**Product**
A tall tilt-tray parcel sorting robot. A worker lays one parcel on it at standing height. It drives over a coded floor and tips the parcel into a bag on its left or right.

**Who needs it**
Small and mid-size parcel depots that can't justify a fixed sorting line. We build in our own works and sell through dealers, whose technicians service it with hand tools.

**Volume and cost**
- 500 a year
- Factory cost at most €4,500, with modest tooling

**Parcels**
- Up to 8 kg and 350 × 300 mm, centre up to 100 mm off the middle
- Must slide off at a friction of up to 0.6
- Tip within 1 s
- Drop edge at least 60 mm beyond the robot's side, above bag rims 850 mm high

**Size and mass**
- Turns on the spot in a 550 mm grid cell
- Tray face no lower than 950 mm, rim no higher than 1,250 mm
- At most 50 kg, for a two-person lift

**Driving**
- 2.5 m/s laden; stops within 3 m
- Dry, dusty indoor concrete with dips up to 3 mm
- 4 h between charges

**Must work with**
- Floor codes 30 mm square
- Our 48 V docks: two contacts 73 mm above the floor, 24 mm apart

**People**
- Stop buttons to ISO 13850 at front and back; vehicle to be assessed to ISO 3691-4
- At most 140 N on a hand caught under the tray
- No loose cables or open gears within reach
- Withstands a 150 N hand on the tray's side edge, and 100 N sideways 970 mm up with the wheels blocked

---

**What the brief loads**

The robot is tall, narrow and quick. I plan for 40 kg empty and 48 kg laden. Stopping from 2.5 m/s at 1.4 m/s² takes 2.5² / 2.8 = 2.2 m, and about 0.1 s of reaction makes it 2.5 m. The laden centre of mass should lie near 450 mm, so braking pitches the robot with 48 × 1.4 × 0.45 = 30 N m. A parcel 100 mm forward adds 8 N m.

The cell allows a base 470 mm long and 410 mm wide. Heavy pieces go low: an 8 mm steel chassis, a 12 mm steel bridge above it, and the battery in a well through the chassis. A column carries the head, with the tray and its drive.

**Getting the parcel past the robot's own side**

The tray's side edge is 192 mm from the middle. On a centre hinge at 45° that gives only 136 mm of reach, while the brief needs about 267 mm. The hinge would have to sit 185 mm below the edge. Over a head wide enough for the drive, with a 19 mm gap, such a tray touches the shoulder after about 6°. 

So the tray hangs on two cranks of 60.75 mm throw. They swing 118° either way and carry it out and up before it tips. The low edge ends 278 mm from the middle and 987 mm above the floor.

A second motor for the tipping would add cost and a moving cable, so gears do it. Sun, idler and tray pinion have 26, 19 and 17 teeth. They turn the tray by 9/17 of the crank's angle, less 26/17 of the sun's. A roller 10 mm off the motor pinion's centre rocks the sun. Near level the sun follows at 10/29 of the crank's speed, and 26/17 × 10/29 = 0.527 nearly cancels 9/17 = 0.529. The tray therefore starts out level. At 118° the sun has turned 11.4°, which leaves 62.5 − 17.5 = 45°.

**Torque at the crank**

Tray and parcel weigh about 97 N. Lifting them on the throw takes at most 97 × 0.061 = 5.9 N m. A parcel 100 mm toward the high side adds 80 × 0.1 × 0.75 = 6 N m. The servo and its 50:1 reducer give 0.32 × 50 × 0.88 = 14 N m, with a 25 N m peak.

Shaft and cranks are heat-treated 42CrMo4; the gears are case-hardened 16MnCr5. Two milled aluminium blocks hold the shaft in 6001 bearings. At rest the cranks hang at their lowest point and the tray lies on two rubber buffers, so level needs no current.

**Keeping a tall robot upright on two driven wheels**

Two wheels on the turning centre let it spin in its cell. Rigid castors would lift a drive wheel over a dip. Separately sprung castors would let the robot nod at every stop. Both castors therefore hang from one sprung beam and must move together.

Each spring gives about 4.1 N/mm × 17 mm = 70 N. With the levers and the hanging weight, that is about 220 N on both castors. In braking all of it moves to the front castor, 155 mm ahead of the axle, and resists 34 N m. The centred parcel stays level. The forward one, at 38 N m, makes the robot nod within the castors' 4 mm of travel.

More preload would rob the tyres. If the robot comes out at 37 kg, they keep 37 × 9.81 − 220 ≈ 140 N empty. Braking then asks a friction of 0.4, against about 0.7 for polyurethane on dry concrete.

**Wheel drives that leave the middle free**

The floor camera must look down at the turning centre, so a long stock gearmotor with brake and encoder is in the way. I put a frameless motor in a 60 mm square housing and a planetary gear inside the wheel. With 12 sun teeth and 96 ring teeth the ratio is 8:1.

Each wheel gets 0.42 × 8 × 0.95 = 3.2 N m, or 122 N of push from both. Speeding up at 1 m/s² takes 48 N, plus about 14 N of rolling drag. At 2.5 m/s the motor turns 3,640 rpm. The rim runs on its own two 6810 bearings, so the robot's weight bypasses the motor shaft.

**The column**

It is an 85 × 3 mm tube of 6063-T6, with four welded gussets at each end. A 100 N push at 971 mm bends it with 83 N m above the foot flange. That is 83,000 / 15,300 = 5.4 MPa and about 0.4 mm of sway. Strength would allow a 50 mm tube, but with 15 kg on top that would sway at roughly 9 Hz instead of 20 Hz, and the parcel would feel every stop. The tube also hides the harness.

**Processes for 500 a year**

Most covers are injection moulded in PC-ABS with 3 mm walls and 1° of draft. The cost target decides their layout: the base cover is split across the wheels so that one mould makes both halves. The same target gives one driver board used three times and one motor for lifting and tipping. Die castings would not repay their dies. Plates and sheet brackets are laser cut, with bends where needed; bearing seats are milled or turned.

**Power, cables and stopping**

The battery is 48 V and 13 Ah, or 624 Wh. Four hours allow an average of 156 W. Every motor is fixed to the frame, so no cable flexes. Three cables climb the column through a rubber grommet: supply, data bus and stop circuit.

Two stop buttons feed a two-channel safety relay. A lidar watches up to 3 m ahead at full speed. Battery, reducer, brakes, bearings, castors, sensors and buttons are bought.

**Assembly and service**

The drives are built on their brackets and dowelled to the chassis. Battery, castors, bridge and welded column follow. The deck slips down over the column before the neck plate closes the top. The head goes on with its tilt unit built, then the tray and the base covers. The base's four boards go in last, from below. Board and battery hatches open downward, so a technician must raise the robot or lay it down, and the battery is unplugged with the nose's cover off. Hand tools are enough for that. It keeps the covers plain, but each dealer needs a cradle that holds the robot steady lying down, by chassis and column; it is still to be designed.

**Check against the brief**

- Payload 8 kg: met by torque, 11.9 of 14 N m with the parcel 100 mm off; the life of gears and pins is to be tested.
- Parcel size: met when laid in the middle; the tray is about 444 × 385 mm with rounded ends, so the largest parcel's corners stand out by about 15 mm. Laid 100 mm off, the largest parcel overhangs an edge by 50 to 60 mm, and its corner sweeps 2 × √(275² + 150²) = 626 mm, which misses the cell. The buyer must say whether it may lie so far off; if so, the tray must centre it.
- Sliding: met. The dished face is flattest at the low edge, about 37.6°, which clears a friction of 0.77. A long box rides on the tray's rising ends and wedges a little, which makes 0.6 act like 0.6 / cos 29° = 0.69.
- Tipping time: 0.5 s plus ramps; to be tested.
- Drop edge: met, 72 mm beyond the side screws at its middle, and 987 mm high.
- Cell: met except with a large parcel far off centre, 473 mm turning circle over the heads of the panel screws; wheels and skids must stay within it when they move out.
- Heights: met, face 1,058 mm and rim 1,100 mm.
- Mass: estimated at 40 kg, but ballast takes it up to the full 50 kg; to be weighed.
- Speed: not shown. The push is enough, 122 N for 62 N, but the motor's torque at 3,640 rpm on a nearly flat battery must be read from its curve. Stopping in 2.5 m: to be tested.
- Dips: met when level, with 4 mm of travel. A hard stop with a forward parcel uses most of that, so a dip at that moment can reach the bump stop and unload the tyres; the castors need more travel.
- Dry, dusty floor: the drive wheels' bearings are sealed; the castors' bearings and the tyres' grip in dust are to be tested.
- Four hours: to be tested.
- Floor codes: met in size; the camera sees 67 × 84 mm. At 2.5 m/s a code is whole in view for (67 − 30) / 2,500 = 15 ms, so frame rate and exposure must be worked out.
- Docks: met, contacts 73 mm up and 24 mm apart at 48 V.
- Stop buttons: one at each end of the head, 977 mm above the floor; in the base's tail panel the rear one would sit at only 104 mm, which is hard to reach. Conformity to both standards is to be assessed. Detecting people is missed: the lidar is an obstacle sensor, and there is no bumper. A scanner rated for detecting people must replace the lidar; at about 80 mm high it won't fit the 54 mm between castor plate and deck, so the nose must make room, and its price is to be worked out.
- Hand under the tray: estimated at 90 N with the return torque limited; to be tested. On the way out the gap over the shoulder closes from 30 to 20 mm, so a safety edge there reverses the crank at 25 N.
- Cables and gears: met for cables, which run inside, but missed for gears. Guards cover them while the tray is up, but the one on the crank is open toward the middle; finger access there is to be tested. That side must be closed, and room made for it, as the drive gear's guard stands only 1 mm from these gears.
- 100 N on the head: met in the column, at 5.4 MPa against about 65 MPa beside its welds; the head's shell and its brackets are to be tested. With only its wheels blocked the robot tips first, so balance is missed.
- 150 N on the tray edge: one buffer takes up to 150 × 192 / 85 = 339 N. Once it yields past the gears' play, their teeth share this; that share must be worked out, then tested.
- Cost: neither the €4,500 nor the tooling is costed; parts and moulds must be priced before release. The shared mould, the shared board and the single tilt motor serve it; the scanner works against it.

Two weak spots remain. Standing free, the robot tips under an estimated push of 45 to 60 N at the head. To stand 100 N it needs ballast low down, up to 50 kg in all, skids at the corners, and tyres 25 mm further out, 226 mm from the middle: 50 × 9.81 × 0.226 / 0.97 = 114 N, to be proved by a push test. The tray's edge must follow by at least 13 mm to stay 60 mm beyond the side, and preload, braking and running time must be worked out anew. When it reverses, the castor wheels can swing toward the beam; their load rises to 220 × 136.5 / 113.5 = 265 N, and the tyres lose that grip: empty they keep 98 N, and setting off at 1 m/s² asks (37 + 14) / 98 = 0.5 of the 0.7.

The model that follows doesn't yet have the scanner, the closed guard on the crank, the ballast, the skids, the castors' added travel, or the tyres and tray edge further out; these changes must be made before release.

design.py (build123d, millimetres) builds the pieces and their assembly, and ends with product, the parts list, where each made piece names the folder of its shop programs. Its other words: bodies: what moves as one, the first standing still; joins: how the copies of a body hold; joints: a tree, each at 0 in the pose drawn; stops: copies that meet at the end of a range; loops: pins that close a linkage; couples: gears, screws, belts and cables; rolls: how it runs on the floor; springs: their two ends; cables: drawn only; order: each copy with the way it comes from, and how far; show: about six seconds of the product at work; along: threaded on before the wire is fixed; bends: pressed aside as the other moves; carries: the load of its use; yearly: how many are made in a year; spec: the ratings, loads, sizes and flows of such a product; drives: what moves each axis; tools: tool points with their payload; unit: two parts of one bought reducer or screw; tolerances: datums, sizes and fits that matter, by piece. Part 1 of 5:

FILE: design.py
"""Tall parcel sorter: a two-wheeled base, a column, and a head whose tray rises and tips to either side. The nose points to -x."""

from functools import cache
from math import acos, asin, atan2, cos, degrees, hypot, pi, radians, sin, sqrt, tan

from build123d import *


# ---------------------------------------------------------------- base covers (z from the floor)
PRESS = 0.02  # tight seats of bearings and dowels are this much under size
DOWEL_POSITION, PLATE_POSITION = 0.05, 0.1  # the zone in which a dowel's hole lies, and that in the thick plates
SLIDE, K5 = 0.01, 0.006  # a bearing ring's play where it slides, and its shaft's oversize where it is pressed on
WALL = 3  # covers and tray
DRAFT = 1  # the covers' upright walls lean by this
GAP, EDGE_DRAFT = 0.3, 0.1  # round panels and windows
COVE, RECESS_COVE = WALL / 2, 1  # inside corners of the mouldings, and those of a recess with the back edges of what lies in it
SHUT_OFF = 5  # lean of an open end, on which a mould's steel shuts on steel
GATE_RELIEF = (12, 0.5, 1.8)  # under each panel and window, for the vestige of its gate: width, depth and reach into the wall
BASE_R = 235
BASE_FLAT = 205
SKIRT_Z = 18
SHOULDER_Z = 138
CROWN = (203, 143.3)  # a point on the domed top
DECK_Z = 145
DECK_R = 168
DECK_GAP = 2
DECK_PLAY, DECK_WELD_R = 1, 4  # round the column and its gussets, and the corners that clear their welds
DECK_LIP_R, DECK_LIP_Z = 176, (139, 141.5)
BUZZER_HOLE = (-40, 110, 6)  # x, y, diameter
SEAM = 1.2
CORNER_BLEND = 16  # where the flats run into the round
FACET_Z, FACET_R = 139, 570  # the arched bevel above each flat
AXLE_Z = 52.5
ARCH_R = 57
PANEL_HALF = 59.5  # degrees each side of the centre line
PANEL_Z = (48, 135)
PANEL_CORNER = 20
OPENING_HALF, OPENING_Z = 56, (62, 130)  # in the shell, behind a panel
SCREW_Z = 55
PANEL_SCREW_ANGLE = 45
SIDE_SCREW_X = 68
BAR_Y, BAR_L, BAR_H, BAR_Z = 108, 120, 10, 103  # light bars
BAR_MID, BAR_X = 28.5, (184, 210)  # the angle of its middle, and the chords that it lies between
BAR_DRAFT = 0.4  # from one chord to the other
BAR_FLANGE = (1.4, 2.5)  # thickness and width
EYE_L, EYE_H, EYE_Z = 44, 16, 106  # window of the lidar
SLIT_Y, SLIT_L, SLIT_H, SLIT_Z = 165, 44, 9, 82  # windows of the corner sensors
POCKET_ANGLE, POCKET_Y, POCKET_L, POCKET_H, POCKET_Z, POCKET_FLOOR = 30, 116, 72, 43, 104, 212  # for the power button, and for the release button and service jack
PORT_L, PORT_H, PORT_Z = 48, 18, 73  # charging port
PORT_BOSS_Y, PORT_BOSS_X = 32, 221
STOP_HOLE, POWER_HOLE = 16.2, 19.2
RESET_AT, RELEASE_AT, JACK_AT = (24, 0), (-26, 8), (-26, -9)  # on the pockets' floors: beside the power button, and in the other pocket
BUTTON_HOLE, JACK_HOLE = 12.2, 8.2
# Each LED tape sticks on the outer edge of an arc, and shines outward on its bar or strip: radius, half angle, thickness, the screws' angle and the standoffs' length
TAPE_T, TAPE_ARC_W = 1.5, 10
BAR_ARC, HEAD_ARC = dict(r=224, half=15, t=10, screws=7, standoff=75), dict(r=188, half=52, t=6, screws=30, standoff=18)
BAR_ARC_BACK = 213  # a straight back thins the ends of a bar's arc, past the castor's pillar

# ---------------------------------------------------------------- column
COLUMN_D = 85
COLUMN_WALL = 3
GUSSET_REACH, GUSSET_H, GUSSET_T, GUSSET_TOE = 102, 95, 5, 2
GUSSET_WAIST = (61, 38)  # a point on its hollow edge
GUSSET_ANGLES = (45, 135, 225, 315)
STRIP_Z, STRIP_L, STRIP_W, STRIP_T = (400, 695), 200, 10, 1.5  # slots through which the harness is pulled, and their covers
STRIP_SLOT_W = 6
FLANGE_Z, FLANGE_T, FLANGE_D, FLANGE_PCD = 129, 8, 216, 130
DECK_RIB_R = FLANGE_D / 2 + 1.3  # the deck is centred by a rib round the flange
COLUMN_PILOT = 4  # the tube's end stands in the bridge
NECK_D, NECK_T = 250, 6
NECK_PILOT, NECK_BORE, NECK_PCD, PLUG_RIM, PLUG_DEEP = 44, 32, 62, 6, 14
GROMMET_SEAT, GROMMET_Z, GROMMET_T = 36, -10, 8  # in the neck plug
NECK_LEADS = {"supply": (-7, 5, 5), "bus": (7, 5, 4), "stop": (0, -8, 3.5)}  # x, y and diameter of each cable in the neck
HEAD_PCD = 220

# ---------------------------------------------------------------- head (z from its underside)
HEAD_Z = 924
HEAD_R, HEAD_FLAT, HEAD_SIDE_R = 198, 180, 500
HEAD_H, HEAD_BEVEL = 94, 9
HEAD_RIM = 27  # width of the shell's top
HEAD_FACET_Z, HEAD_FACET_R = 86, 320
WINDOW_HALF, WINDOW_Z, WINDOW_CORNER = 58, (24, 83), 16
GLOW_H = 8  # light strip under each window
GLOW_GAP, GLOW_BOND = 0.5, 0.15  # under the strip, and the tape behind it, which keep it off the recess's cove
HEAD_OPENING_HALF, HEAD_OPENING_Z = 54, (18, 79)
HEAD_STOP_Z, HEAD_STOP_D, HEAD_STOP_FLOOR = 53, 42, 179
HEAD_SCREW_X, HEAD_SCREW_Z = 83, 14
SERVICE_X, SERVICE_L, SERVICE_H, SERVICE_Z = -68, 14, 8, 16  # socket in the right side
SERVICE_PLAY = 0.1  # all round it, filled with epoxy
COVER_INSET, COVER_TOP, COVER_CROWN_R = 22, 107, 1200
COVER_SLOT = (68, 75, 99)  # half widths for the pin's screw, the gears and the legs
FLOOR_T, FLOOR_CHAMFER = 3, 0.4  # the chamfer breaks its lower edge
PARCEL_AT, PARCEL_SLOT = (25, -55), (32, 12)  # the parcel sensor looks up here
PANE, PANE_PLAY, PANE_SINK = (38, 18, 1.5), 0.2, 0.1  # bonded all round into the cover and into the tray's face, over that sensor
EDGE_INSET, EDGE_SIZE, EDGE_HALF, EDGE_LEAD, EDGE_HOLE = 18, 7.6, 11, 9.5, 3  # a safety edge on each shoulder: its place, section and half angle, and its lead's angle and hole
RESTS, REST_D, REST_BUFFER, REST_SQUEEZE = [(-70, 85), (70, -85)], 12, (15, 10), 0.5  # the level tray lies on these, which takes up the gears' play

# ---------------------------------------------------------------- tray (z from its underside)
TRAY_Z = 1037
TRAY_WALL = ((-8, 0), (2, 7), (28, 73))  # how far the wall stands outside the head's outline, at what height
TRAY_FLOOR, TRAY_DISH_R = 21, 1500
TRAY_LIP = ((80, 0), (183, 27), (230, 43))  # rise of the floor toward nose and tail
TRAY_SCREWS = [(x, y) for x in (-70, 70) for y in (-26, 26)]
TRAY_RIB_R = 125
CARRIER_L, CARRIER_W, CARRIER_T = 270, 76, 6

# ---------------------------------------------------------------- chassis and what stands on it
CHASSIS_Z, CHASSIS_T, CHASSIS_R, CHASSIS_FLAT = 14, 8, 225, 198
CHASSIS_TOP = CHASSIS_Z + CHASSIS_T
BRIDGE_T, BRIDGE_L = 12, 220
BRIDGE_Z = FLANGE_Z - BRIDGE_T
CASTOR_MID = -4  # both castors trail aft, so the pair stands forward of the axle; the x of castors, beam and pillars counts from here
CASTOR_X, CASTOR_H, CASTOR_D, CASTOR_TRAIL, CASTOR_HOLES, CASTOR_ROOM = 174, 73, 50, 23, 48, 54
CASTOR_PLATE_T, CASTOR_PLATE_W, CASTOR_EAR_R = 15, 62, 15
CASTOR_TOP = CASTOR_H + CASTOR_PLATE_T
# Both castor plates are pinned and screwed to one beam and swing with it. So they rise together over a dip, and the robot only pitches once one castor carries all their preload.
BEAM_Y, BEAM_D, BEAM_FLAT, BEAM_SEAT, BEAM_SCREWS, BEAM_FLOAT = 136.5, 16, 5.5, (122, 145), (128, 139), 0.3
BEAM_TAB, BEAM_PINS = 87, (93, 118)  # each arm's foot runs along the beam to here, and two spring pins hold it square
SPRING_PIN_D, SPRING_PIN_L, SPRING_PIN_WALL, SPRING_PIN_CHAMFER, SPRING_PIN_SLOT = 5, 28, 1, 1, 0.6  # ISO 8752, as its drilled hole closes it
BEAM_Z = CASTOR_TOP + BEAM_FLAT
ARM_KNEES, ARM_END = (70, 100), BEAM_Y + 7  # where the inner and the outer edge of a plate's arm turn toward the beam
PILLAR_X, PILLAR_T, PILLAR_HEAD, PILLAR_FOOT, PILLAR_KNEE, PILLAR_SCREWS = 147, 10, 22, (106, 135), 20, (113, 128)
GUIDE_BUSH = (10, 12, 18, 10)  # bore, outside, flange, length
POST_Y, POST_D, GUIDE_D, POST_HOLE, POST_TOP, POST_TRAVEL = -66, 16, 10, 12.5, 120, 6.2
CASTOR_SWING = degrees(asin(POST_TRAVEL / (BEAM_Y - POST_Y + POST_D / 2)))  # 4 up and down at the castors
SPRING_D, SPRING_WIRE, SPRING_COILS, SPRING_FREE = 24, 2.2, 5.5, 49  # leaves both tyres loaded, however the castors are swivelled
BATTERY_X, BATTERY = -74, (74, 250, 86)
BATTERY_TOP, BATTERY_WELL = CHASSIS_Z + BATTERY[2], (BATTERY[0] + 2, BATTERY[1] + 2)
BATTERY_POCKET, BATTERY_POCKET_Y, BATTERY_LEAD_Y = (18, 84, 18), 72, 56  # in its top front edge, where its two sockets face inward
BATTERY_SOCKET = (9, 8, 16)
NOTCH, NOTCH_Y, NOTCH_LAP = (15, 24), 58, 3  # for a finger, on both long sides of the well; the hatch covers them
HATCH, HATCH_HOLES = (86, 282, 3), (54, 266)
STRAP_T, STRAP_W, STRAP_FOOT = 1.5, 30, 17
PAD, PAD_GAP, PAD_Y = (30, 25, 6), 4, 105  # foam under the strap, squeezed by a third
STRAP_SCREW_Y = BATTERY[1] / 2 + 12
TRIM_L, TRIM_DEEP, TRIM_WALL, TRIM_LEAD = 160, 6, 0.8, 0.5  # an edge strip on each cut edge of the strap, where the battery's leads cross it
BATTERY_LEAD_BOW = 10  # the leads bow forward round it
BRACKET_T, COVER_BRACKET_T = 2, 3  # small steel angles, bent to a radius of one thickness
COVER_ANGLE = dict(t=COVER_BRACKET_T, width=22, hole_z=SCREW_Z - CHASSIS_TOP, high=40, foot=22, foot_hole=14, foot_pitch=11)
HEAD_ANGLE = dict(screw=3, width=14, hole_z=HEAD_SCREW_Z - FLOOR_T, high=18, foot=22, foot_hole=14, foot_pitch=6.5)
SENSOR_HOLES = 37
CORNER_ANGLE = dict(width=46, hole_z=SLIT_Z - CHASSIS_TOP, high=68, foot=20, foot_hole=13, foot_pitch=20)
CORNER_SENSOR_AT = (112, 168)  # they look straight ahead, along both edges of the path
LIDAR_X, LIDAR, LIDAR_OPTICS, LIDAR_DROP, LIDAR_HOLES, LIDAR_SCREW_Z = 185, (60, 34, 40), (40, 12, 4), 11, 24, 102
EYE_ANGLE = dict(t=COVER_BRACKET_T, width=40, hole_z=BRIDGE_Z - LIDAR_SCREW_Z, high=22, foot=97, foot_hole=85, foot_pitch=24)  # hangs under the bridge
CAMERA_BRACKET_W, CAMERA_BRACKET_SPAN, CAMERA_BRACKET_H, CAMERA_FOOT = 40, 84, 70, 18
CAMERA_SCREW_Y, CAMERA_HOLES, RING_LIGHT_HOLES, LENS_HOLE = 54, 24, 50, 16
RING_LIGHT, GLASS_T = (62, 42, 8), 2  # the pane lies on the lamp, so that its glare stays outside the camera's field
VIEW = (56, 70, 10)  # the camera sees 67 x 84 of the floor
RELAY_AT, RELAY, RAIL_STOP = (133, -108.5), (18, 125, 86), (6, 44, 32)
RAIL, RAIL_HOLES = (31, 35, 7.5, 27, 1), 17  # EN 60715 top-hat rail: length, width, height, base and sheet
CONTACTOR_AT, CONTACTOR, CONTACTOR_HOLES = (176, 90), (36, 44, 46), 56
RESISTOR_AT, RESISTOR, RESISTOR_HOLES, RESISTOR_TAGS = (106, 160), (27, 28, 15), (18.3, 19.8), 48
CUT_OUT = (20, 7.5, 3.8)  # the thermal switch on its back
STRAP_AT = (-14, 100)  # antistatic strap, between the two hatches
BOARD, BOARD_HOLES, BOARD_T, BOARD_CORNER = (120, 76), (110, 66), 1.6, 3
# The base's four boards hang from the bridge, parts downward, over a hatch in the chassis: fuses, plugs and screws are reached, and the boards leave, from below
BOARD_X, BOARD_Y, LOW_STANDOFF, HIGH_STANDOFF = 78, 67, 8, 40
BAY, BAY_THROAT, BAY_HATCH, BAY_HOLES = (80, 258), 70, (92, 286, 3), (60, 272)  # the throat joins the bay to the rear castor's room
HEAD_BOARD_Y, HEAD_STANDOFF = 88, 12
CHARGE_BLOCK, CONTACT_Y, LUG_T = (78, 18, 6), 12, 0.8
# The middle of each socket on its board
POWER_SOCKETS = {"battery": (11, 21), "contactor": (-11, -21), "right": (36, -29), "left": (36, -20), "head": (36, -11), "charge": (-28, -32), "resistor": (-53, 6),
                 "buttons": (-49, -15), "coil": (-44, -27), "safety": (48, -20), "link": (53, 14), "release": (42, 33)}
CONTROL_SOCKETS = {"link": (52, 12), "left": (22, 28), "right": (38, 28), "head": (38, 14), "camera": (40, 0), "ring": (52, -10), "battery": (6, -30), "radio": (-48, -6),
                   **{name: (18 + 6 * k, -17) for k, name in enumerate(("left corner", "left bar", "eye", "right bar", "right corner"))}}
DRIVER_SOCKETS = {"supply": (26, -26), "bus": (-4, -28), "motor": (0, 30), "brake": (18, 31), "encoder": (-24, 31), "right edge": (-40, -32), "left edge": (-33, -32),
                  "tail light": (-50, -20), "nose light": (50, -20), "parcel": (-53, -6), "level": (-53, 10), "service": (50, 0)}

# ---------------------------------------------------------------- wheel drive (z along the axle from the robot's middle, y up)
TYRE_D, TYRE_Z = 105, (174, 204)
HUB_D, HUB_Z, HUB_DISH, HUB_DISH_Z = 84, (199, 204), 32, 200.5
HUB_PCD = 76
HUB_BOSS, HUB_PLAY = (24, 195.5), 0.1
RIM_D, RIM_Z, RIM_KNURL = 90, (163, 201), (175, 183)
WHEEL_BEARING, WHEEL_BEARING_Z = (50, 65, 7), (163, 172)  # 6810
MODULE, SUN_TEETH, PLANET_TEETH, RING_TEETH, SHIFT, BACKLASH = 0.7, 12, 42, 96, 0.4, 0.06
PLANET_R = MODULE * (SUN_TEETH + PLANET_TEETH) / 2
PLANET_ANGLES = (90, 210, 330)
GEAR_Z, PLANET_W, PLANET_BORE, PLANET_BOSS = 184, 9.8, 8, (12, 0.6)
PLANET_SEAT = (6, 2)  # in the carrier, for each screw's shoulder: diameter and depth
RING_W = HUB_Z[0] - GEAR_Z
BRACKET_Z, BRACKET_L = (146, 160), 150
BRACKET_Y = (CHASSIS_TOP - AXLE_Z, BRIDGE_Z - AXLE_Z)
BRACKET_MID = sum(BRACKET_Z) / 2
BRACKET_SCREWS, BRACKET_DOWELS = (-66, -38, 38, 66), (-52, 52)
CARRIER_PILOT, CARRIER_PCD, CLIP_GROOVE = 32, 41, (47, 179, 2.15)
FRONT_BEARING, FRONT_BEARING_Z, SEAL, SEAL_Z = (12, 24, 6), 154, (12, 22, 7), 161  # 6901
REAR_BEARING, REAR_BEARING_Z = (8, 19, 6), 113  # 698
WAVE_WASHER = (18.6, 15.3, 0.25, 1)  # outside, bore, sheet and fitted height; 1.9 high when free
MOTOR_SQUARE, MOTOR_CORNER, MOTOR_PCD, MOTOR_PILOT, COVER_PILOT, PILOT_H = 60, 2, 70, 56, 50, 2
HOUSING_Z, STATOR_Z, STATOR, ROTOR = (112, 146), 128, (50, 35, 14), (26, 33.8, 18)
WINDING_ROOM, LEAD_Z, LEAD_HOLE, LEAD_SLIT = 48.4, 117.5, 8, 3
LEAD_POCKET = (18, 12, 113)  # behind the windings: its middle from the axis, its diameter and its floor
BRAKE_Z, BRAKE_L, BRAKE_D, BRAKE_PCD, BRAKE_ANGLES, BRAKE_LEAD_Z = 110, 25, 46, 40, (30, 150, 270), 96
BRAKE_DISC, BRAKE_ARMATURE, BRAKE_HUB, BRAKE_SLEEVE = 4, 2.5, (10.5, 8), 5
BRAKE_PLATE_T, BRAKE_PLATE_BORE, BRAKE_KEY_Z = 2, 12, 104  # the brake's disc needs a steel face
COVER_Z, COVER_END, COVER_FLANGE, COVER_RELIEF = 75, 4, 6, 5.5
ENCODER_HOLES, ENCODER_H = 32, 9
# Turned pieces: where they start, then each diameter and where it ends
SHAFT_STEPS = (67, (5.99, 111), (8 + K5, 119), (10.5, 124), (28, 126), (25.97, 144), (15, 154), (12 + K5, 171), (7, GEAR_Z), (MODULE * (SUN_TEETH + 2 + 2 * SHIFT), 194))
CARRIER_STEPS = (FRONT_BEARING_Z, (CARRIER_PILOT - 0.03, BRACKET_Z[1]), (54, RIM_Z[0]), (WHEEL_BEARING[0] - SLIDE, GEAR_Z))
CARRIER_BORE = (FRONT_BEARING_Z, (FRONT_BEARING[1] + SLIDE, 160), (SEAL[1], 168), (14, GEAR_Z))
RIM_BORE = (RIM_Z[0], (WHEEL_BEARING[1] - PRESS, 170), (61, WHEEL_BEARING_Z[1]), (WHEEL_BEARING[1] - PRESS, GEAR_Z), (HUB_D, RIM_Z[1]))
HUB_STEPS = (HUB_BOSS[1], (HUB_BOSS[0], HUB_Z[0]), (HUB_D - HUB_PLAY, HUB_Z[1]))
POST_STEPS = (CHASSIS_TOP, (POST_D, CASTOR_H - POST_TRAVEL), (GUIDE_D, POST_TOP))
BEAM_END, BEAM_SHOULDER, BEAM_JOURNAL = PILLAR_X + PILLAR_T, PILLAR_X - 1 - BEAM_FLOAT, GUIDE_BUSH[0] - 0.05
BEAM_STEPS = (-BEAM_END, (BEAM_JOURNAL, -BEAM_SHOULDER), (BEAM_D, BEAM_SHOULDER), (BEAM_JOURNAL, BEAM_END))
PLUG_STEPS = (-PLUG_RIM - PLUG_DEEP, (COLUMN_D - 2 * COLUMN_WALL - 0.4, -PLUG_RIM), (COLUMN_D, 0), (NECK_PILOT - 0.1, NECK_T - 1))
PLUG_BORE = (PLUG_STEPS[0], (NECK_BORE, GROMMET_Z), (GROMMET_SEAT, PLUG_STEPS[-1][1]))
CONTACT_STEPS = (-14, (4, 0), (12, 5))

# ---------------------------------------------------------------- tilt drive (z along the crank shaft from the middle, x down)
# A roller on the motor's pinion rocks the sun after the crank, so the tray first rises level and only then tips:
# by 9 / 17 of the crank's angle, less 26 / 17 of the sun's. Its gap to the head is never smaller than at rest.
TILT_MODULE, TILT_SUN, IDLER_TEETH, PINION_TEETH, DRIVE_TEETH, TILT_BACKLASH = 1.5, 26, 19, 17, 26, 0.08
IDLER_R = TILT_MODULE * (TILT_SUN + IDLER_TEETH) / 2
THROW = IDLER_R + TILT_MODULE * (IDLER_TEETH + PINION_TEETH) / 2
MOTOR_DROP = TILT_MODULE * DRIVE_TEETH
SHAFT_Z = 1005.5  # above the floor
CRANK_SWING = 118  # tips the tray by 45 degrees
MOTOR_FACE, END_FACE, BLOCK_T, BLOCK_BASE, BLOCK_CAP, BLOCK_SHOULDER = 71, 98, 10, 90, 58, 25
REDUCER_FACE, END_BACK = MOTOR_FACE - BLOCK_T, END_FACE - BLOCK_T
BLOCK_X = (SHAFT_Z - HEAD_Z - COVER_TOP + WALL + 0.7, SHAFT_Z - HEAD_Z - FLOOR_T)  # top and foot
BLOCK_SCREWS, BLOCK_DOWELS, BLOCK_CAP_SCREWS = (-32, 32), (-18, 18), (-22, 22)
BLOCK_PIN_HOLE = 4.02  # the dowels slide into the floor
TILT_BEARING = (12, 28, 8)  # 6001
DRIVE_Z, ROCKER_Z, TEETH_Z = (72.5, 82.5), (83.5, 89.5), (93.5, 103.5)
GEAR_HUB, GEAR_FLOAT = 17, 0.3  # on each side of sun and rocker, so that the cross pins close no stack
KEYED_HUB, KEYED_NOSE = 22, (15.4, 0.5)  # the drive gear's hub leaves 3 round its keyway; only its nose touches the bearing, on the inner ring
ROLLER_R, ROLLER_D, ROLLER_Z, ROLLER_PLAY = 10, 10, (82.7, 89.2), 0.06
ROCKER_W, ROCKER_SLOT, ROCKER_BORE = 20, (28, 46.5), 13
SUN_HUB, SUN_BORE, SUN_PCD, SUN_BUSH_L = 33, 14, 25, 15
CRANK_Z, CRANK_HUB, CRANK_EYE, CROSS_PIN = (108, 118), 24, 27, 4
PIN_D, PIN_BUSH, SQUARE, SQUARE_LEAD, TRAY_FLOAT = 15, 17, 10, 11.5, 0.5
LEG_Z, LEG_HUB, LEG_W, LEG_SCREWS = (120, 130), 26, 64, (-22, 22)
LEG_H = TRAY_Z - SHAFT_Z + THROW
# The idler's pin is a stud: a screw draws its flange against the crank, and its spigot stands in a bored seat. A circlip keeps the gear on it.
IDLER_PIN_D, IDLER_BORE, IDLER_BUSH_L, IDLER_SINK = 11.98, 14, 8, 19.5
IDLER_FLANGE, IDLER_FILLET, IDLER_SEAT, IDLER_THREAD, IDLER_GROOVE = 22, 0.4, (12, 5), (6, 13), (11.5, 1.1)  # seat and thread: size and depth; groove to DIN 471
REDUCER_D, REDUCER_L, REDUCER_PILOT, REDUCER_PCD, SERVO_SQUARE, SERVO_L = 52, 73, 26, 40, 40, 120
SERVO_AXIS = REDUCER_FACE - REDUCER_L - REDUCER_D / 2  # behind the reducer a bevel stage turns the servo across the head
STOP_PIN_D, STOP_R, STOP_ANGLE, BUFFER = 6, 20, 32, (10, 5.6, 10)  # pin and buffer meet 6 degrees of the crank past its swing
STOP_PIN_Z = END_BACK - 6
DRIVE_KEY_Z = 76.1
# Guards keep fingers out of the gears while the tray is up: one rides on the tail's crank, the other stands on the motor block
GUARD_WALL, GUARD_D, GUARD_REACH, CRANK_GUARD_SCREWS = 2, (50, 41), 70, [(16, -6.5), (16, 6.5)]
DRIVE_GUARD_T, DRIVE_GUARD_X, DRIVE_GUARD_SPAN, DRIVE_GUARD_H, DRIVE_GUARD_SCREWS = 1.5, (-21, 62), 54, 21.5, [(22, -36), (22, 36)]
# The motor block's bearing locates the shaft, which floats in the other
SLIDING = TILT_BEARING[0] - SLIDE
CRANK_SHAFT_STEPS = (-CRANK_Z[1], (SLIDING, 0.5 - END_BACK), (16, REDUCER_FACE), (TILT_BEARING[0] + K5, REDUCER_FACE + TILT_BEARING[2]), (SLIDING, CRANK_Z[1]))
PIN_SHANK = ((20, CRANK_Z[0] - 1 - TRAY_FLOAT), (PIN_D - 0.03, LEG_Z[0]), (14, LEG_Z[1] - 0.5))
CRANK_PIN_STEPS = (TEETH_Z[1] + 1, *PIN_SHANK)
TRAY_PINION_STEPS = (TEETH_Z[0], (TILT_MODULE * (PINION_TEETH + 2), TEETH_Z[1]), *PIN_SHANK)
DRIVE_RIM, DRIVE_NOSE_Z = (TILT_MODULE * (DRIVE_TEETH + 2), DRIVE_Z[1]), REDUCER_FACE + TILT_BEARING[2]
DRIVE_GEAR_STEPS = (DRIVE_NOSE_Z, (KEYED_NOSE[0], DRIVE_NOSE_Z + KEYED_NOSE[1]), (KEYED_HUB, DRIVE_Z[0]), DRIVE_RIM, (KEYED_HUB, ROCKER_Z[0] - GEAR_FLOAT))
TILT_SUN_STEPS = (ROCKER_Z[1], (SUN_HUB, TEETH_Z[0]), (TILT_MODULE * (TILT_SUN + 2), TEETH_Z[1]), (GEAR_HUB, CRANK_Z[0] - GEAR_FLOAT))
ROLLER_PIN_STEPS = (DRIVE_Z[0] + 1, (5, DRIVE_Z[1]), (5.98, ROLLER_Z[1] + 0.2), (9, ROLLER_Z[1] + 1.4))
ROLLER_BORE = 6.01
IDLER_BUSH_Z, IDLER_FACE = TEETH_Z[1] - IDLER_BUSH_L, TEETH_Z[1] + 0.2
IDLER_CLIP_Z = IDLER_BUSH_Z - IDLER_GROOVE[1]
IDLER_STEPS = (TEETH_Z[0], (TILT_MODULE * (IDLER_TEETH + 2), TEETH_Z[1]))
IDLER_PIN_STEPS = (TEETH_Z[0], (IDLER_PIN_D, IDLER_FACE), (IDLER_FLANGE, CRANK_Z[0]), (IDLER_SEAT[0] - SLIDE, CRANK_Z[0] + IDLER_SEAT[1] - 0.3))
IDLER_BORE_STEPS = (TEETH_Z[0], (IDLER_SINK, IDLER_BUSH_Z), (IDLER_BORE, TEETH_Z[1]))
REST_STEPS = (FLOOR_T, (REST_D, TRAY_Z - HEAD_Z + REST_SQUEEZE - REST_BUFFER[1]))

PITCH = {2: 0.4, 3: 0.5, 4: 0.7, 5: 0.8, 6: 1, 8: 1.25}
CLEAR = {3: 3.4, 4: 4.5, 5: 5.5, 6: 6.6, 8: 9}
UP, DOWN = (Align.CENTER, Align.CENTER, Align.MIN), (Align.CENTER, Align.CENTER, Align.MAX)
LEAN = tan(radians(DRAFT))


# ================================================================ sketches and patterns
def polar(r, angle):
    return r * cos(radians(angle)), r * sin(radians(angle))


def circle_of(pcd, count, start=0):
    return [polar(pcd / 2, start + 360 * k / count) for k in range(count)]


def grid_of(a, b, at=(0, 0)):
    return [(at[0] + u * a / 2, at[1] + v * b / 2) for u in (-1, 1) for v in (-1, 1)]


def half_section(*points, plane=Plane.XZ):
    """A closed outline of (radius, height) points, to be revolved."""
    with BuildSketch(plane) as section:
        Polygon(*points, align=None)
    return section.sketch


def stepped(steps, edge=0.5, inside=False):
    """The (radius, z) outline of a stepped shaft or bore, with a lead-in on every edge that stands out."""
    z, *rest = steps
    way, points = (1 if inside else -1), []
    for k, (d, end) in enumerate(rest):
        drops = [way * (rest[j][0] - d) / 2 if 0 <= j < len(rest) else 9 for j in (k - 1, k + 1)]
        first, last = (min(edge, 0.5 * drop) if drop > 0 else 0 for drop in drops)
        points += [(d / 2 + way * first, z), (d / 2, z + first)] if first else [(d / 2, z)]
        points += [(d / 2, end - last), (d / 2 + way * last, end)] if last else [(d / 2, end)]
        z = end
    return points


def turned(steps, bore=None, edge=0.5):
    """Half section of a turned piece; the bore is one diameter or steps of its own."""
    low, high = steps[0], steps[-1][1]
    if isinstance(bore, (int, float)):
        bore = (low, (bore, high))
    return half_section(*stepped(steps, edge), *(stepped(bore, edge, True)[::-1] if bore else [(0, high), (0, low)]))


def tooth_outline(module, teeth, shift=0.0, backlash=0.0, tip=1.0, root=1.25):
    """Involute teeth of 20 degrees, the first on +x: for each, the corners of root, flank and tip as (radius, angle)."""
    pitch = module * teeth / 2
    base, outer, inner = pitch * cos(radians(20)), pitch + module * (tip + shift), pitch - module * (root - shift)
    involute = lambda r: tan(acos(min(base / r, 1))) - acos(min(base / r, 1))
    half = lambda r: degrees((module * (pi / 2 + 2 * shift * tan(radians(20))) - backlash) / (2 * pitch) + involute(pitch) - involute(r))
    foot = inner + 0.22 * module
    start = max(base, foot)
    flank = [(inner, half(foot) + degrees(0.16 * module / inner)), (foot, half(foot))]
    flank += [(start, half(start))] if start > foot + 0.05 else []
    flank += [(r, half(r)) for r in (0.55 * start + 0.45 * outer, outer)]
    return [[(r, 360 * k / teeth - a) for r, a in flank] + [(r, 360 * k / teeth + a) for r, a in flank[::-1]] for k in range(teeth)]


def toothed(z, *gear, **depths):
    """Sketch of a spur gear at height z."""
    teeth = [[polar(*p) for p in tooth] for tooth in tooth_outline(*gear, **depths)]
    n = len(teeth[0]) // 2
    with BuildSketch(Plane.XY.offset(z)) as sketch:
        edges = []
        for tooth, following in zip(teeth, teeth[1:] + teeth[:1]):
            straight = [*zip(tooth[: n - 3], tooth[1 : n - 2]), (tooth[n - 1], tooth[n]), *zip(tooth[n + 2 :], tooth[n + 3 :] + following[:1])]
            edges += [Edge.make_line(*ends) for ends in straight]
            edges += [Edge.make_three_point_arc(*tooth[n - 3 : n]), Edge.make_three_point_arc(*tooth[n : n + 3])]
        add(Face(Wire(edges)))
    return sketch.sketch


def hole_at(at, way, d, depth, sink=0.0, point=True):
    """A drilled or tapped hole from a point along a direction, with its countersink and the drill's point."""
    mouth = [(sink / 2, 0), (d / 2, (sink - d) / 2)] if sink else [(d / 2, 0)]
    tap_drill = d - PITCH.get(d, 0) if point == "tapped" else d
    end = [(d / 2, depth), (0, depth)]
    if point == "tapped":
        end = [(d / 2, depth), (tap_drill / 2, depth), (tap_drill / 2, depth + 3 * PITCH[d]), (0, depth + 3 * PITCH[d] + 0.3 * tap_drill)]
    elif point:
        end = [(d / 2, depth), (0, depth + 0.3 * d)]
    return Plane(origin=at, z_dir=way).location * Solid.revolve(Face(Wire.make_polygon([(r, 0, z) for r, z in [(0, 0), *mouth, *end]])), 360, Axis.Z)


def holes(points, z, way, d, depth, sink=0.0, point=False):
    """Like holes at (x, y) points, entering at height z, upward (1) or downward (-1)."""
    return [hole_at((x, y, z), (0, 0, way), d, depth, sink, point) for x, y in points]


def sunk(m):
    """Countersink for an ISO 10642 head."""
    return round(2.24 * m + 0.06, 1)


def facing(r, angle, z, lean=0):
    """A plane on a round wall: z outward, x level, y upward."""
    return Plane(origin=(*polar(r, angle), z), x_dir=(*polar(1, angle + 90), 0), z_dir=(*polar(cos(radians(lean)), angle), sin(radians(lean))))


# ================================================================ the skin, from which the covers are cut
def base_radius(z, inset=0):
    return BASE_R - inset - (z - SKIRT_Z) * LEAN


def head_radius(z, inset=0):
    return HEAD_R - inset - z * LEAN


def facet(side, y, z, radius):
    """Cutter for the arched bevel above a flat side, which is narrowest at x = 0."""
    centre = z - radius
    with BuildPart() as cutter:
        with BuildSketch(Plane.YZ):
            Polygon((side * (y + 5), z - 5), (side * (y + 5), z + 70), (side * (y - 70), z + 70), align=None)
        revolve(axis=Axis((0, 0, centre), (0, 1, 0)), revolution_arc=90)
    return cutter.part.rotate(Axis((0, 0, centre), (0, 1, 0)), -45)


def behind_recess(radius, low, high):
    """In a half section: the wall, set in by one thickness, that lies behind a panel or window."""
    return [(radius(low, 2 * WALL), low), (radius(low, 0), low), (radius(high, 0), high), (radius(high, 2 * WALL), high)]


def corners(body, low, high):
    """The edges of a round body that begin between two heights, without its seam."""
    return [edge for edge in body.edges() if low < edge.bounding_box().min.Z < high and abs((edge @ 0.3).Y) > 1]


@cache
def base_body(inset=0):
    """The whole base as one solid; with an inset, the room inside it, which runs out below and steps in behind the panels."""
    low, step = SKIRT_Z - inset, PANEL_Z[0] - WALL
    with BuildPart() as body:
        with BuildSketch(Plane.XZ) as section:
            with BuildLine():
                Polyline((DECK_R, DECK_Z - inset), (0, DECK_Z - inset), (0, low), (base_radius(low, inset), low), (base_radius(SHOULDER_Z, inset), SHOULDER_Z - 0.8 * inset))
                ThreePointArc((base_radius(SHOULDER_Z, inset), SHOULDER_Z - 0.8 * inset), (CROWN[0], CROWN[1] - inset), (DECK_R, DECK_Z - inset))
            make_face()
            if inset:
                Polygon(*behind_recess(base_radius, step, DECK_Z), align=None, mode=Mode.SUBTRACT)
                fillet(section.vertices().sort_by_distance((base_radius(step, inset), step))[0], COVE)
        revolve(axis=Axis.Z)
        flat = lambda z: BASE_FLAT - inset - (z - SKIRT_Z) * LEAN
        with BuildSketch(Plane.YZ):
            Polygon((-flat(0), 0), (flat(0), 0), (flat(160), 160), (-flat(160), 160), align=None)
        extrude(amount=2 * BASE_R, both=True, mode=Mode.INTERSECT)
        add([facet(side, flat(FACET_Z), FACET_Z - 0.42 * inset, FACET_R) for side in (-1, 1)], mode=Mode.SUBTRACT)
        if inset:
            fillet(corners(body, AXLE_Z + ARCH_R, FACET_Z), COVE)
    return body.part


def flattened(profile, drum=None):
    """A round body with two gently curved sides, from (how far outside the head's outline, height) points; drum is the round part's own half section."""
    with BuildPart() as body:
        revolve(drum or half_section((0, profile[0][1]), *[(HEAD_R + out, z) for out, z in profile], (0, profile[-1][1])), Axis.Z)
        centre = HEAD_FLAT - HEAD_SIDE_R
        ring = [(HEAD_SIDE_R + out, z) for out, z in profile] + [(HEAD_SIDE_R + 80, profile[-1][1]), (HEAD_SIDE_R + 80, profile[0][1])]
        start = Plane(origin=(0, centre, 0), x_dir=(*polar(1, 55), 0), z_dir=(*polar(1, -35), 0))
        side = revolve(half_section(*ring, plane=start), Axis((0, centre, 0), (0, 0, 1)), 70, mode=Mode.PRIVATE)
        add([side, Rot(0, 0, 180) * side], mode=Mode.SUBTRACT)
    return body.part


@cache
def head_body(inset=0):
    """The whole head as one solid; with an inset, the room inside it, which steps in behind the windows."""
    brow = HEAD_H - HEAD_BEVEL - 0.42 * inset
    top, step = HEAD_H - inset, WINDOW_Z[0] - GLOW_H - WALL
    profile = [(-inset + inset * LEAN, -inset), (-inset - brow * LEAN, brow), (-inset - brow * LEAN - (top - brow) * 1.1, top)]
    with BuildSketch(Plane.XZ) as drum:
        Polygon((0, -inset), *[(HEAD_R + out, z) for out, z in profile], (0, top), align=None)
        if inset:
            Polygon(*behind_recess(head_radius, step, HEAD_H), align=None, mode=Mode.SUBTRACT)
            fillet(drum.vertices().sort_by_distance((head_radius(step, inset), step))[0], COVE)
    with BuildPart() as body:
        add(flattened(profile, drum.sketch))
        add([facet(side, HEAD_FLAT - inset - HEAD_FACET_Z * LEAN, HEAD_FACET_Z - inset, HEAD_FACET_R + 10 * inset) for side in (-1, 1)], mode=Mode.SUBTRACT)  # inside, it sweeps on behind the brow
        if inset:
            fillet(corners(body, HEAD_STOP_Z, HEAD_H), COVE)
    return body.part


def head_outline(inset):
    """The head seen from above."""
    with BuildSketch() as outline:
        Circle(HEAD_R - inset)
        for side in (-1, 1):
            with Locations((0, side * (HEAD_FLAT - HEAD_SIDE_R))):
                Circle(HEAD_SIDE_R - inset, mode=Mode.INTERSECT)
    return outline.sketch


def band(radius, outer, inner, half, low, high, corner=0, draft=0, cove=0):
    """A stretch of round wall about +x, between two insets of radius(z), with radial ends, rounded upper corners, and its back edges rounded by cove."""
    start = Plane(origin=(0, 0, 0), x_dir=(*polar(1, -half), 0), z_dir=(*polar(1, -half - 90), 0))
    with BuildPart() as wall:
        revolve(half_section((radius(low + draft, inner), low + draft), (radius(low, outer), low), (radius(high, outer), high), (radius(high - draft, inner), high - draft), plane=start), Axis.Z, 2 * half)
        if corner:
            fillet(wall.edges().filter_by(GeomType.LINE).sort_by(Axis.Z)[-2:], corner)
        if cove:
            back = (radius((low + high) / 2, inner), 0, (low + high) / 2)
            fillet(wall.faces().sort_by_distance(back)[0].edges(), cove)
    return wall.part


def gate_relief(x, z, length):
    """The notch in a ledge at height z, from x outward."""
    with BuildPart() as relief:
        with BuildSketch(Plane.YZ.offset(x)):
            with Locations((0, z)):
                SlotOverall(GATE_RELIEF[0], 2 * GATE_RELIEF[1])
        extrude(amount=length)
    return relief.part


def slot_along_x(x, y, z, length, high, deep, taper=2):
    """A slot that starts at x and runs toward the middle of the robot."""
    with BuildPart() as slot:
        with BuildSketch(Plane.YZ.offset(x)):
            with Locations((y, z)):
                SlotOverall(length, high) if length > high else Circle(high / 2)
        extrude(amount=-deep, taper=taper)
    return slot.part


def wall_slot(y, z, length, high):
    """A slot along x through a base panel."""
    x = sqrt(BASE_R**2 - max(abs(y) - length / 2, 0) ** 2) + 1
    return slot_along_x(x, y, z, length, high, x - sqrt((BASE_R - 14) ** 2 - (abs(y) + length / 2) ** 2), 0.6)


def bar_plug(grow, draft):
    """The outline of a light bar about z = 0, drawn along x between two chords of the panel; it grows outward by the draft."""
    with BuildPart() as plug:
        for x, size in ((BAR_X[0], grow - draft / 2), (BAR_X[1], grow + draft / 2)):
            with BuildSketch(Plane((x, BAR_Y, 0), x_dir=(*polar(1, BAR_MID + 90), 0), z_dir=(*polar(1, BAR_MID), 0))):
                SlotOverall((BAR_L + 2 * size) / cos(radians(BAR_MID)), BAR_H + 2 * size)
        loft()
    return plug.part


def shell_screw_planes():
    """Where screws meet the outside of the tail's shell and panel: two in the flats, two in the panel, one in the middle."""
    flat = BASE_FLAT - (SCREW_Z - SKIRT_Z) * LEAN
    sides = [Pos(SIDE_SCREW_X, 0, 0) * facing(flat, a, SCREW_Z, DRAFT).location for a in (-90, 90)]
    return sides + [facing(base_radius(SCREW_Z), a, SCREW_Z, DRAFT).location for a in (-PANEL_SCREW_ANGLE, PANEL_SCREW_ANGLE, 0)]


def head_screw_planes():
    turn = degrees(acos(HEAD_SCREW_X / HEAD_SIDE_R))
    wall = HEAD_SIDE_R - HEAD_SCREW_Z * LEAN
    return [Rot(0, 0, half) * Pos(0, HEAD_FLAT - HEAD_SIDE_R, 0) * facing(wall, a, HEAD_SCREW_Z, DRAFT).location for half in (0, 180) for a in (turn, 180 - turn)]


def through(place, d, deep=8):
    """A hole that is drilled square into a wall."""
    return place * hole_at((0, 0, 1), (0, 0, -1), d, deep + 1, point=False)


# ================================================================ base covers
@cache
def base_room():
    """What the core of the shell's mould forms: the inside and the deck's opening."""
    with BuildPart() as room:
        add(base_body(WALL))
        revolve(half_section((0, DECK_Z - 10), (DECK_R + DECK_GAP + 0.3, DECK_Z - 10), (DECK_R + DECK_GAP, DECK_Z + 1), (0, DECK_Z + 1)), Axis.Z)
    return room.part


def wheel_arches():
    with BuildPart() as arches:
        with BuildSketch(Plane.XZ):
            with BuildLine():
                Polyline((-ARCH_R, AXLE_Z), (-ARCH_R - AXLE_Z * LEAN, 0), (ARCH_R + AXLE_Z * LEAN, 0), (ARCH_R, AXLE_Z))
                ThreePointArc((ARCH_R, AXLE_Z), (0, AXLE_Z + ARCH_R), (-ARCH_R, AXLE_Z))
            make_face()
        extrude(amount=BASE_R, both=True)
    return arches.part


SEAM_PLANE = Plane(origin=(SEAM / 2, 0, AXLE_Z + ARCH_R), z_dir=(1, 0, -LEAN))


def panel_recess(outside=2):
    """The recess in which a panel lies flush, and the opening behind it."""
    with BuildPart() as recess:
        add(band(base_radius, -outside, WALL, PANEL_HALF, *PANEL_Z, PANEL_CORNER, cove=RECESS_COVE))
        add(gate_relief(base_radius(PANEL_Z[0], GATE_RELIEF[2]), PANEL_Z[0], outside + WALL))
    return [recess.part, band(base_radius, -2, 3 * WALL, OPENING_HALF, *OPENING_Z, PANEL_CORNER - 6)]


@cache
def shell_blank():
    """Half of the base's cover as it leaves the mould."""
    with BuildPart() as shell:
        add(base_body())
        fillet([edge for edge in shell.edges() if edge.bounding_box().size.Z > ARCH_R and abs(edge.center().Y) > DECK_R], CORNER_BLEND)
        add(base_room(), mode=Mode.SUBTRACT)
        split(bisect_by=SEAM_PLANE, keep=Keep.TOP)
        add([wheel_arches(), *panel_recess()], mode=Mode.SUBTRACT)
    return shell.part


def make_base_shell():
    with BuildPart() as shell:
        add(shell_blank())
        add([through(place, CLEAR[4]) for place in shell_screw_planes()], mode=Mode.SUBTRACT)
    return shell.part


def panel_wall():
    return band(base_radius, 0, WALL, PANEL_HALF - degrees(GAP / BASE_R), PANEL_Z[0] + GAP, PANEL_Z[1] - GAP, PANEL_CORNER - GAP, EDGE_DRAFT, RECESS_COVE)


def nose_openings():
    bars = [Pos(0, 0, BAR_Z) * Rot(turn, 0, 0) * bar_plug(0.15, BAR_DRAFT) for turn in (0, 180)]
    return [wall_slot(0, EYE_Z, EYE_L, EYE_H), *bars, *[wall_slot(side * SLIT_Y, SLIT_Z, SLIT_L, SLIT_H) for side in (-1, 1)]]


@cache
def nose_blank():
    with BuildPart() as panel:
        add(panel_wall())
        add(nose_openings(), mode=Mode.SUBTRACT)
    return panel.part


def make_nose_panel():
    with BuildPart() as panel:
        add(nose_blank())
        add([through(place, CLEAR[4]) for place in shell_screw_planes()[2:]], mode=Mode.SUBTRACT)
    return panel.part


def button_pocket(side, grow=0):
    with BuildPart() as pocket:
        add(slot_along_x(BASE_R - 10, side * POCKET_Y, POCKET_Z, POCKET_L + 2 * grow, POCKET_H + 2 * grow, 80))
        floor = facing(POCKET_FLOOR - grow, side * POCKET_ANGLE, 0)
        split(bisect_by=floor, keep=Keep.TOP)
        fillet(pocket.faces().filter_by(floor).edges(), COVE + grow)
    return pocket.part


def roots(wall, radius):
    """The edges along which pockets and bosses stand on the back of a panel or window."""
    z = wall.center().Z
    return [edge for wire in wall.faces().sort_by_distance((*polar(radius(z, WALL), PANEL_SCREW_ANGLE + 5), z))[0].inner_wires() for edge in wire.edges()]


@cache
def tail_blank():
    with BuildPart() as panel:
        add([button_pocket(side, WALL - 0.5) for side in (-1, 1)])
        with Locations(*[Plane(origin=(PORT_BOSS_X, y, PORT_Z), z_dir=(1, 0, 0)).location for y in (-PORT_BOSS_Y, PORT_BOSS_Y)]):
            Cone(3, 3.3, 12, align=UP)  # bosses for the charge block
            Cone(1.2, 1.1, 8, align=UP, mode=Mode.SUBTRACT)
        add(band(base_radius, WALL, 40, PANEL_HALF, *PANEL_Z), mode=Mode.INTERSECT)
        add(panel_wall())
        fillet(roots(panel.part, base_radius), COVE)
        add([button_pocket(side) for side in (-1, 1)], mode=Mode.SUBTRACT)
        add(wall_slot(0, PORT_Z, PORT_L, PORT_H), mode=Mode.SUBTRACT)
    return panel.part


SERVICE_SEAT, POWER_SEAT = (facing(POCKET_FLOOR, side * POCKET_ANGLE, POCKET_Z).location for side in (-1, 1))
RESET_SEAT, RELEASE_SEAT, JACK_SEAT = POWER_SEAT * Pos(*RESET_AT), SERVICE_SEAT * Pos(*RELEASE_AT), SERVICE_SEAT * Pos(*JACK_AT)

POCKET_HOLES = [(POWER_SEAT, POWER_HOLE), (RESET_SEAT, BUTTON_HOLE), (RELEASE_SEAT, BUTTON_HOLE), (JACK_SEAT, JACK_HOLE)]


def make_tail_panel():
    with BuildPart() as panel:
        add(tail_blank())
        add([through(place, CLEAR[4]) for place in shell_screw_planes()[2:4]], mode=Mode.SUBTRACT)
        add([through(seat, d, 4) for seat, d in POCKET_HOLES], mode=Mode.SUBTRACT)
    return panel.part


def bar_radius(z, inset):
    return base_radius(BAR_Z + BAR_H / 2 + 2.5, inset)


def bar_layer(outer, inner, grow):
    """A layer of the light bar between two insets from the panel's face, drafted along x."""
    with BuildPart() as layer:
        add(bar_plug(grow, -BAR_DRAFT))
        add(band(bar_radius, outer, inner, PANEL_HALF, -BAR_H, BAR_H), mode=Mode.INTERSECT)
    return layer.part


def make_light_bar():
    with BuildPart() as bar:
        add(bar_layer(0, WALL, -0.25))
        add(bar_layer(WALL, WALL + BAR_FLANGE[0], BAR_FLANGE[1]))  # its flange is bonded behind the panel
    return bar.part


def tape_screws(arc):
    return [polar(arc["r"] - TAPE_ARC_W / 2, side * arc["screws"]) for side in (-1, 1)]


def tape_arc(arc):
    with BuildPart() as carrier:
        add(band(lambda z, inset: arc["r"] - inset, 0, TAPE_ARC_W, arc["half"], 0, arc["t"]))
        add(holes(tape_screws(arc), 0, 1, CLEAR[3], arc["t"]), mode=Mode.SUBTRACT)
    return carrier.part


def make_bar_carrier():
    with BuildPart() as carrier:
        add(tape_arc(BAR_ARC))
        split(bisect_by=Plane.YZ.offset(BAR_ARC_BACK), keep=Keep.TOP)
    return carrier.part


def make_strip_carrier():
    return tape_arc(HEAD_ARC)


def make_deck():
    under, lip = DECK_LIP_Z
    with BuildPart() as deck:
        rim = [(DECK_R - 0.1, DECK_Z), (DECK_R, lip), (DECK_LIP_R - 0.1, lip), (DECK_LIP_R, under), (DECK_R - 2.7, under), (DECK_R - 2.8, DECK_Z - WALL)]
        rib = [(DECK_RIB_R + 1, DECK_Z - WALL), (DECK_RIB_R + 0.7, FLANGE_Z), (DECK_RIB_R - 0.7, FLANGE_Z), (DECK_RIB_R - 1, DECK_Z - WALL)]  # stands on the bridge
        revolve(half_section((0, DECK_Z), *rim, *rib, (0, DECK_Z - WALL)), Axis.Z)
        with BuildSketch(Plane.XY.offset(DECK_Z)) as openings:  # it slips down over the column and its gussets
            Circle(COLUMN_D / 2 + DECK_PLAY)
            for angle in GUSSET_ANGLES[:2]:
                Rectangle(2 * (GUSSET_REACH + DECK_PLAY), GUSSET_T + 2 * DECK_PLAY, rotation=angle)
            fillet([v for v in openings.vertices() if hypot(v.X, v.Y) < COLUMN_D and min(abs(v.X), abs(v.Y)) > 1], DECK_WELD_R)
            with Locations(BUZZER_HOLE[:2]):
                Circle(BUZZER_HOLE[2] / 2)
        extrude(amount=-WALL, mode=Mode.SUBTRACT)
    return deck.part


# ================================================================ column
NECK_Z = HEAD_Z - NECK_T
COLUMN_Z = (FLANGE_Z - COLUMN_PILOT, NECK_Z - PLUG_RIM)
STRIP_SEAT = COLUMN_D / 2 - STRIP_T - 0.2


def make_column_tube():
    with BuildPart() as tube:
        with BuildSketch(Plane.XY.offset(COLUMN_Z[0])):
            Circle(COLUMN_D / 2)
            Circle(COLUMN_D / 2 - COLUMN_WALL, mode=Mode.SUBTRACT)
        extrude(amount=COLUMN_Z[1] - COLUMN_Z[0])
        for width, floor in ((STRIP_W, STRIP_SEAT), (STRIP_SLOT_W, 30)):
            with BuildSketch(*[facing(floor, angle, z) for angle in (0, 180) for z in STRIP_Z]):
                SlotCenterToCenter(STRIP_L - STRIP_W, width, rotation=90)
            extrude(amount=20, mode=Mode.SUBTRACT)
    return tube.part


def make_column_strip():  # flat where the tube is round
    with BuildPart() as strip:
        with BuildSketch():
            SlotCenterToCenter(STRIP_L - STRIP_W, STRIP_W - 0.4, rotation=90)
        extrude(amount=STRIP_T)
    return strip.part


def gusset(root):
    """x is the distance from the column's axis; the lower gussets reach down through the deck by root."""
    with BuildPart() as plate:
        with BuildSketch():
            with BuildLine():
                Polyline((COLUMN_D / 2 + 1.2, GUSSET_H), (COLUMN_D / 2, GUSSET_H), (COLUMN_D / 2, -root), (GUSSET_REACH, -root), (GUSSET_REACH, GUSSET_TOE))
                ThreePointArc((GUSSET_REACH, GUSSET_TOE), GUSSET_WAIST, (COLUMN_D / 2 + 1.2, GUSSET_H))
            make_face()
        extrude(amount=GUSSET_T)
    return plate.part


def make_neck_gusset():
    return gusset(0)


def make_foot_gusset():
    return gusset(DECK_Z - FLANGE_Z - FLANGE_T)


def make_foot_flange():
    with BuildPart() as flange:
        with BuildSketch():
            Circle(FLANGE_D / 2)
            Circle(COLUMN_D / 2 + 0.2, mode=Mode.SUBTRACT)
        extrude(amount=FLANGE_T)
        add(holes(circle_of(FLANGE_PCD, 6), FLANGE_T, -1, CLEAR[8], FLANGE_T, sunk(8)), mode=Mode.SUBTRACT)
    return flange.part


def make_neck_plug():
    with BuildPart() as plug:
        revolve(turned(PLUG_STEPS, PLUG_BORE), Axis.Z)
        add(holes(circle_of(NECK_PCD, 6), 0, -1, 6, PLUG_RIM + PLUG_DEEP), mode=Mode.SUBTRACT)
    return plug.part


def make_neck_grommet():  # the column's cables hang from it; its seat squeezes the slits shut
    with BuildPart() as grommet:
        with BuildSketch():
            Circle(GROMMET_SEAT / 2 + 0.4)
            for x, y, d in NECK_LEADS.values():
                with Locations((x, y)):
                    Circle(d / 2, mode=Mode.SUBTRACT)
                    Rectangle(GROMMET_SEAT / 2, 0.6, rotation=degrees(atan2(y, x)), align=(Align.MIN, Align.CENTER), mode=Mode.SUBTRACT)
        extrude(amount=GROMMET_T)
    return grommet.part


BLOCK_MIDS = (MOTOR_FACE - BLOCK_T / 2, BLOCK_T / 2 - END_FACE)
BLOCK_FEET, BLOCK_PINS, COVER_SCREWS = ([(x, y) for x in BLOCK_MIDS for y in row] for row in (BLOCK_SCREWS, BLOCK_DOWELS, BLOCK_CAP_SCREWS))


def make_neck_plate():
    with BuildPart() as plate:
        with BuildSketch():
            Circle(NECK_D / 2)
            Circle(NECK_PILOT / 2 + 0.05, mode=Mode.SUBTRACT)
            with Locations(*circle_of(HEAD_PCD, 6, 30)):
                Circle(CLEAR[6] / 2, mode=Mode.SUBTRACT)
            with Locations(*BLOCK_FEET, *RESTS):  # room for the screw heads under the head's floor
                Circle(6, mode=Mode.SUBTRACT)
        extrude(amount=NECK_T)
        add(holes(circle_of(NECK_PCD, 6), NECK_T, -1, CLEAR[6], NECK_T, sunk(6)), mode=Mode.SUBTRACT)
    return plate.part


# ================================================================ head covers
@cache
def head_room():
    with BuildPart() as room:
        add(head_body(WALL))
        add(flattened([(0.3 - HEAD_RIM, HEAD_H - 10), (-HEAD_RIM, HEAD_H + 1)]))
    return room.part


def window_recess(outside=2):
    """The recess for a window and its light strip, and the opening behind them."""
    return [band(head_radius, -outside, WALL, WINDOW_HALF, WINDOW_Z[0] - GLOW_H, WINDOW_Z[1], WINDOW_CORNER, cove=RECESS_COVE), band(head_radius, -2, 3 * WALL, HEAD_OPENING_HALF, *HEAD_OPENING_Z, WINDOW_CORNER - 5)]


def service_slot():
    with BuildPart() as slot:
        with BuildSketch(Plane.XZ.offset(-HEAD_FLAT - 30)):
            with Locations((SERVICE_X, SERVICE_Z)):
                SlotOverall(SERVICE_L + 2 * SERVICE_PLAY, SERVICE_H + 2 * SERVICE_PLAY)
        extrude(amount=50)
    return slot.part


@cache
def head_blank():
    with BuildPart() as shell:
        add(head_body())
        add(head_room(), mode=Mode.SUBTRACT)
        add([Rot(0, 0, half) * cut for half in (0, 180) for cut in window_recess()], mode=Mode.SUBTRACT)
        add(service_slot(), mode=Mode.SUBTRACT)
    return shell.part


EDGE_R = HEAD_SIDE_R - EDGE_INSET
SHOULDERS = [Rot(0, 0, side * 90) * Pos(HEAD_FLAT - HEAD_SIDE_R, 0, HEAD_H) for side in (-1, 1)]  # the centres of the left and the right side's curve
EDGE_LEADS = [place * Pos(*polar(EDGE_R, -side * EDGE_LEAD)) for side, place in zip((-1, 1), SHOULDERS)]


def make_head_shell():
    with BuildPart() as shell:
        add(head_blank())
        add([through(place, CLEAR[4], 5) for place in head_screw_planes()], mode=Mode.SUBTRACT)
        add([through(place, EDGE_HOLE, 4) for place in EDGE_LEADS], mode=Mode.SUBTRACT)
    return shell.part


def window_wall():
    return band(head_radius, 0, WALL, WINDOW_HALF - degrees(GAP / HEAD_R), WINDOW_Z[0], WINDOW_Z[1] - GAP, WINDOW_CORNER - GAP, EDGE_DRAFT, RECESS_COVE)


def head_stop_pocket(grow=0):
    with BuildPart() as pocket:
        add(slot_along_x(HEAD_R + 1, 0, HEAD_STOP_Z, 0, HEAD_STOP_D + 2 * grow, HEAD_R + 1 - HEAD_STOP_FLOOR + grow))
        fillet(pocket.faces().sort_by(Axis.X)[0].edges(), COVE + grow)
    return pocket.part


def make_head_window():
    with BuildPart() as window:
        add(head_stop_pocket(WALL - 0.5))
        add(band(head_radius, WALL, 40, WINDOW_HALF, 0, HEAD_H), mode=Mode.INTERSECT)
        add(window_wall())
        fillet(roots(window.part, head_radius), COVE)
        add(head_stop_pocket(), mode=Mode.SUBTRACT)
        add(through(facing(HEAD_STOP_FLOOR, 0, HEAD_STOP_Z).location, STOP_HOLE, 4), mode=Mode.SUBTRACT)
    return window.part


GLOW_Z = WINDOW_Z[0] - GLOW_H + GLOW_GAP
GLOW_R = head_radius(GLOW_Z, WALL - GLOW_BOND)  # inside of the light strip
GLOW_HALF = WINDOW_HALF - 0.2


def make_light_strip():
    top = WINDOW_Z[0] - 0.1
    with BuildPart() as strip:
        add(band(lambda z, inset: GLOW_R + WALL - inset, 0, WALL, GLOW_HALF, GLOW_Z, top))
        add(gate_relief(GLOW_R - WALL, top, 3 * WALL), mode=Mode.SUBTRACT)
    return strip.part


def cover_body(inset=0):
    with BuildPart() as body:
        add(flattened([(-COVER_INSET - inset, HEAD_H - inset), (-COVER_INSET - inset - 1, COVER_TOP + 2)]))
        with BuildSketch(Plane.YZ):
            with Locations((0, COVER_TOP - COVER_CROWN_R)):
                Circle(COVER_CROWN_R - inset)
        extrude(amount=HEAD_R, both=True, mode=Mode.INTERSECT)
        if inset:
            fillet(body.faces().sort_by_distance((0, 0, COVER_TOP))[0].edges(), COVE)
    return body.part
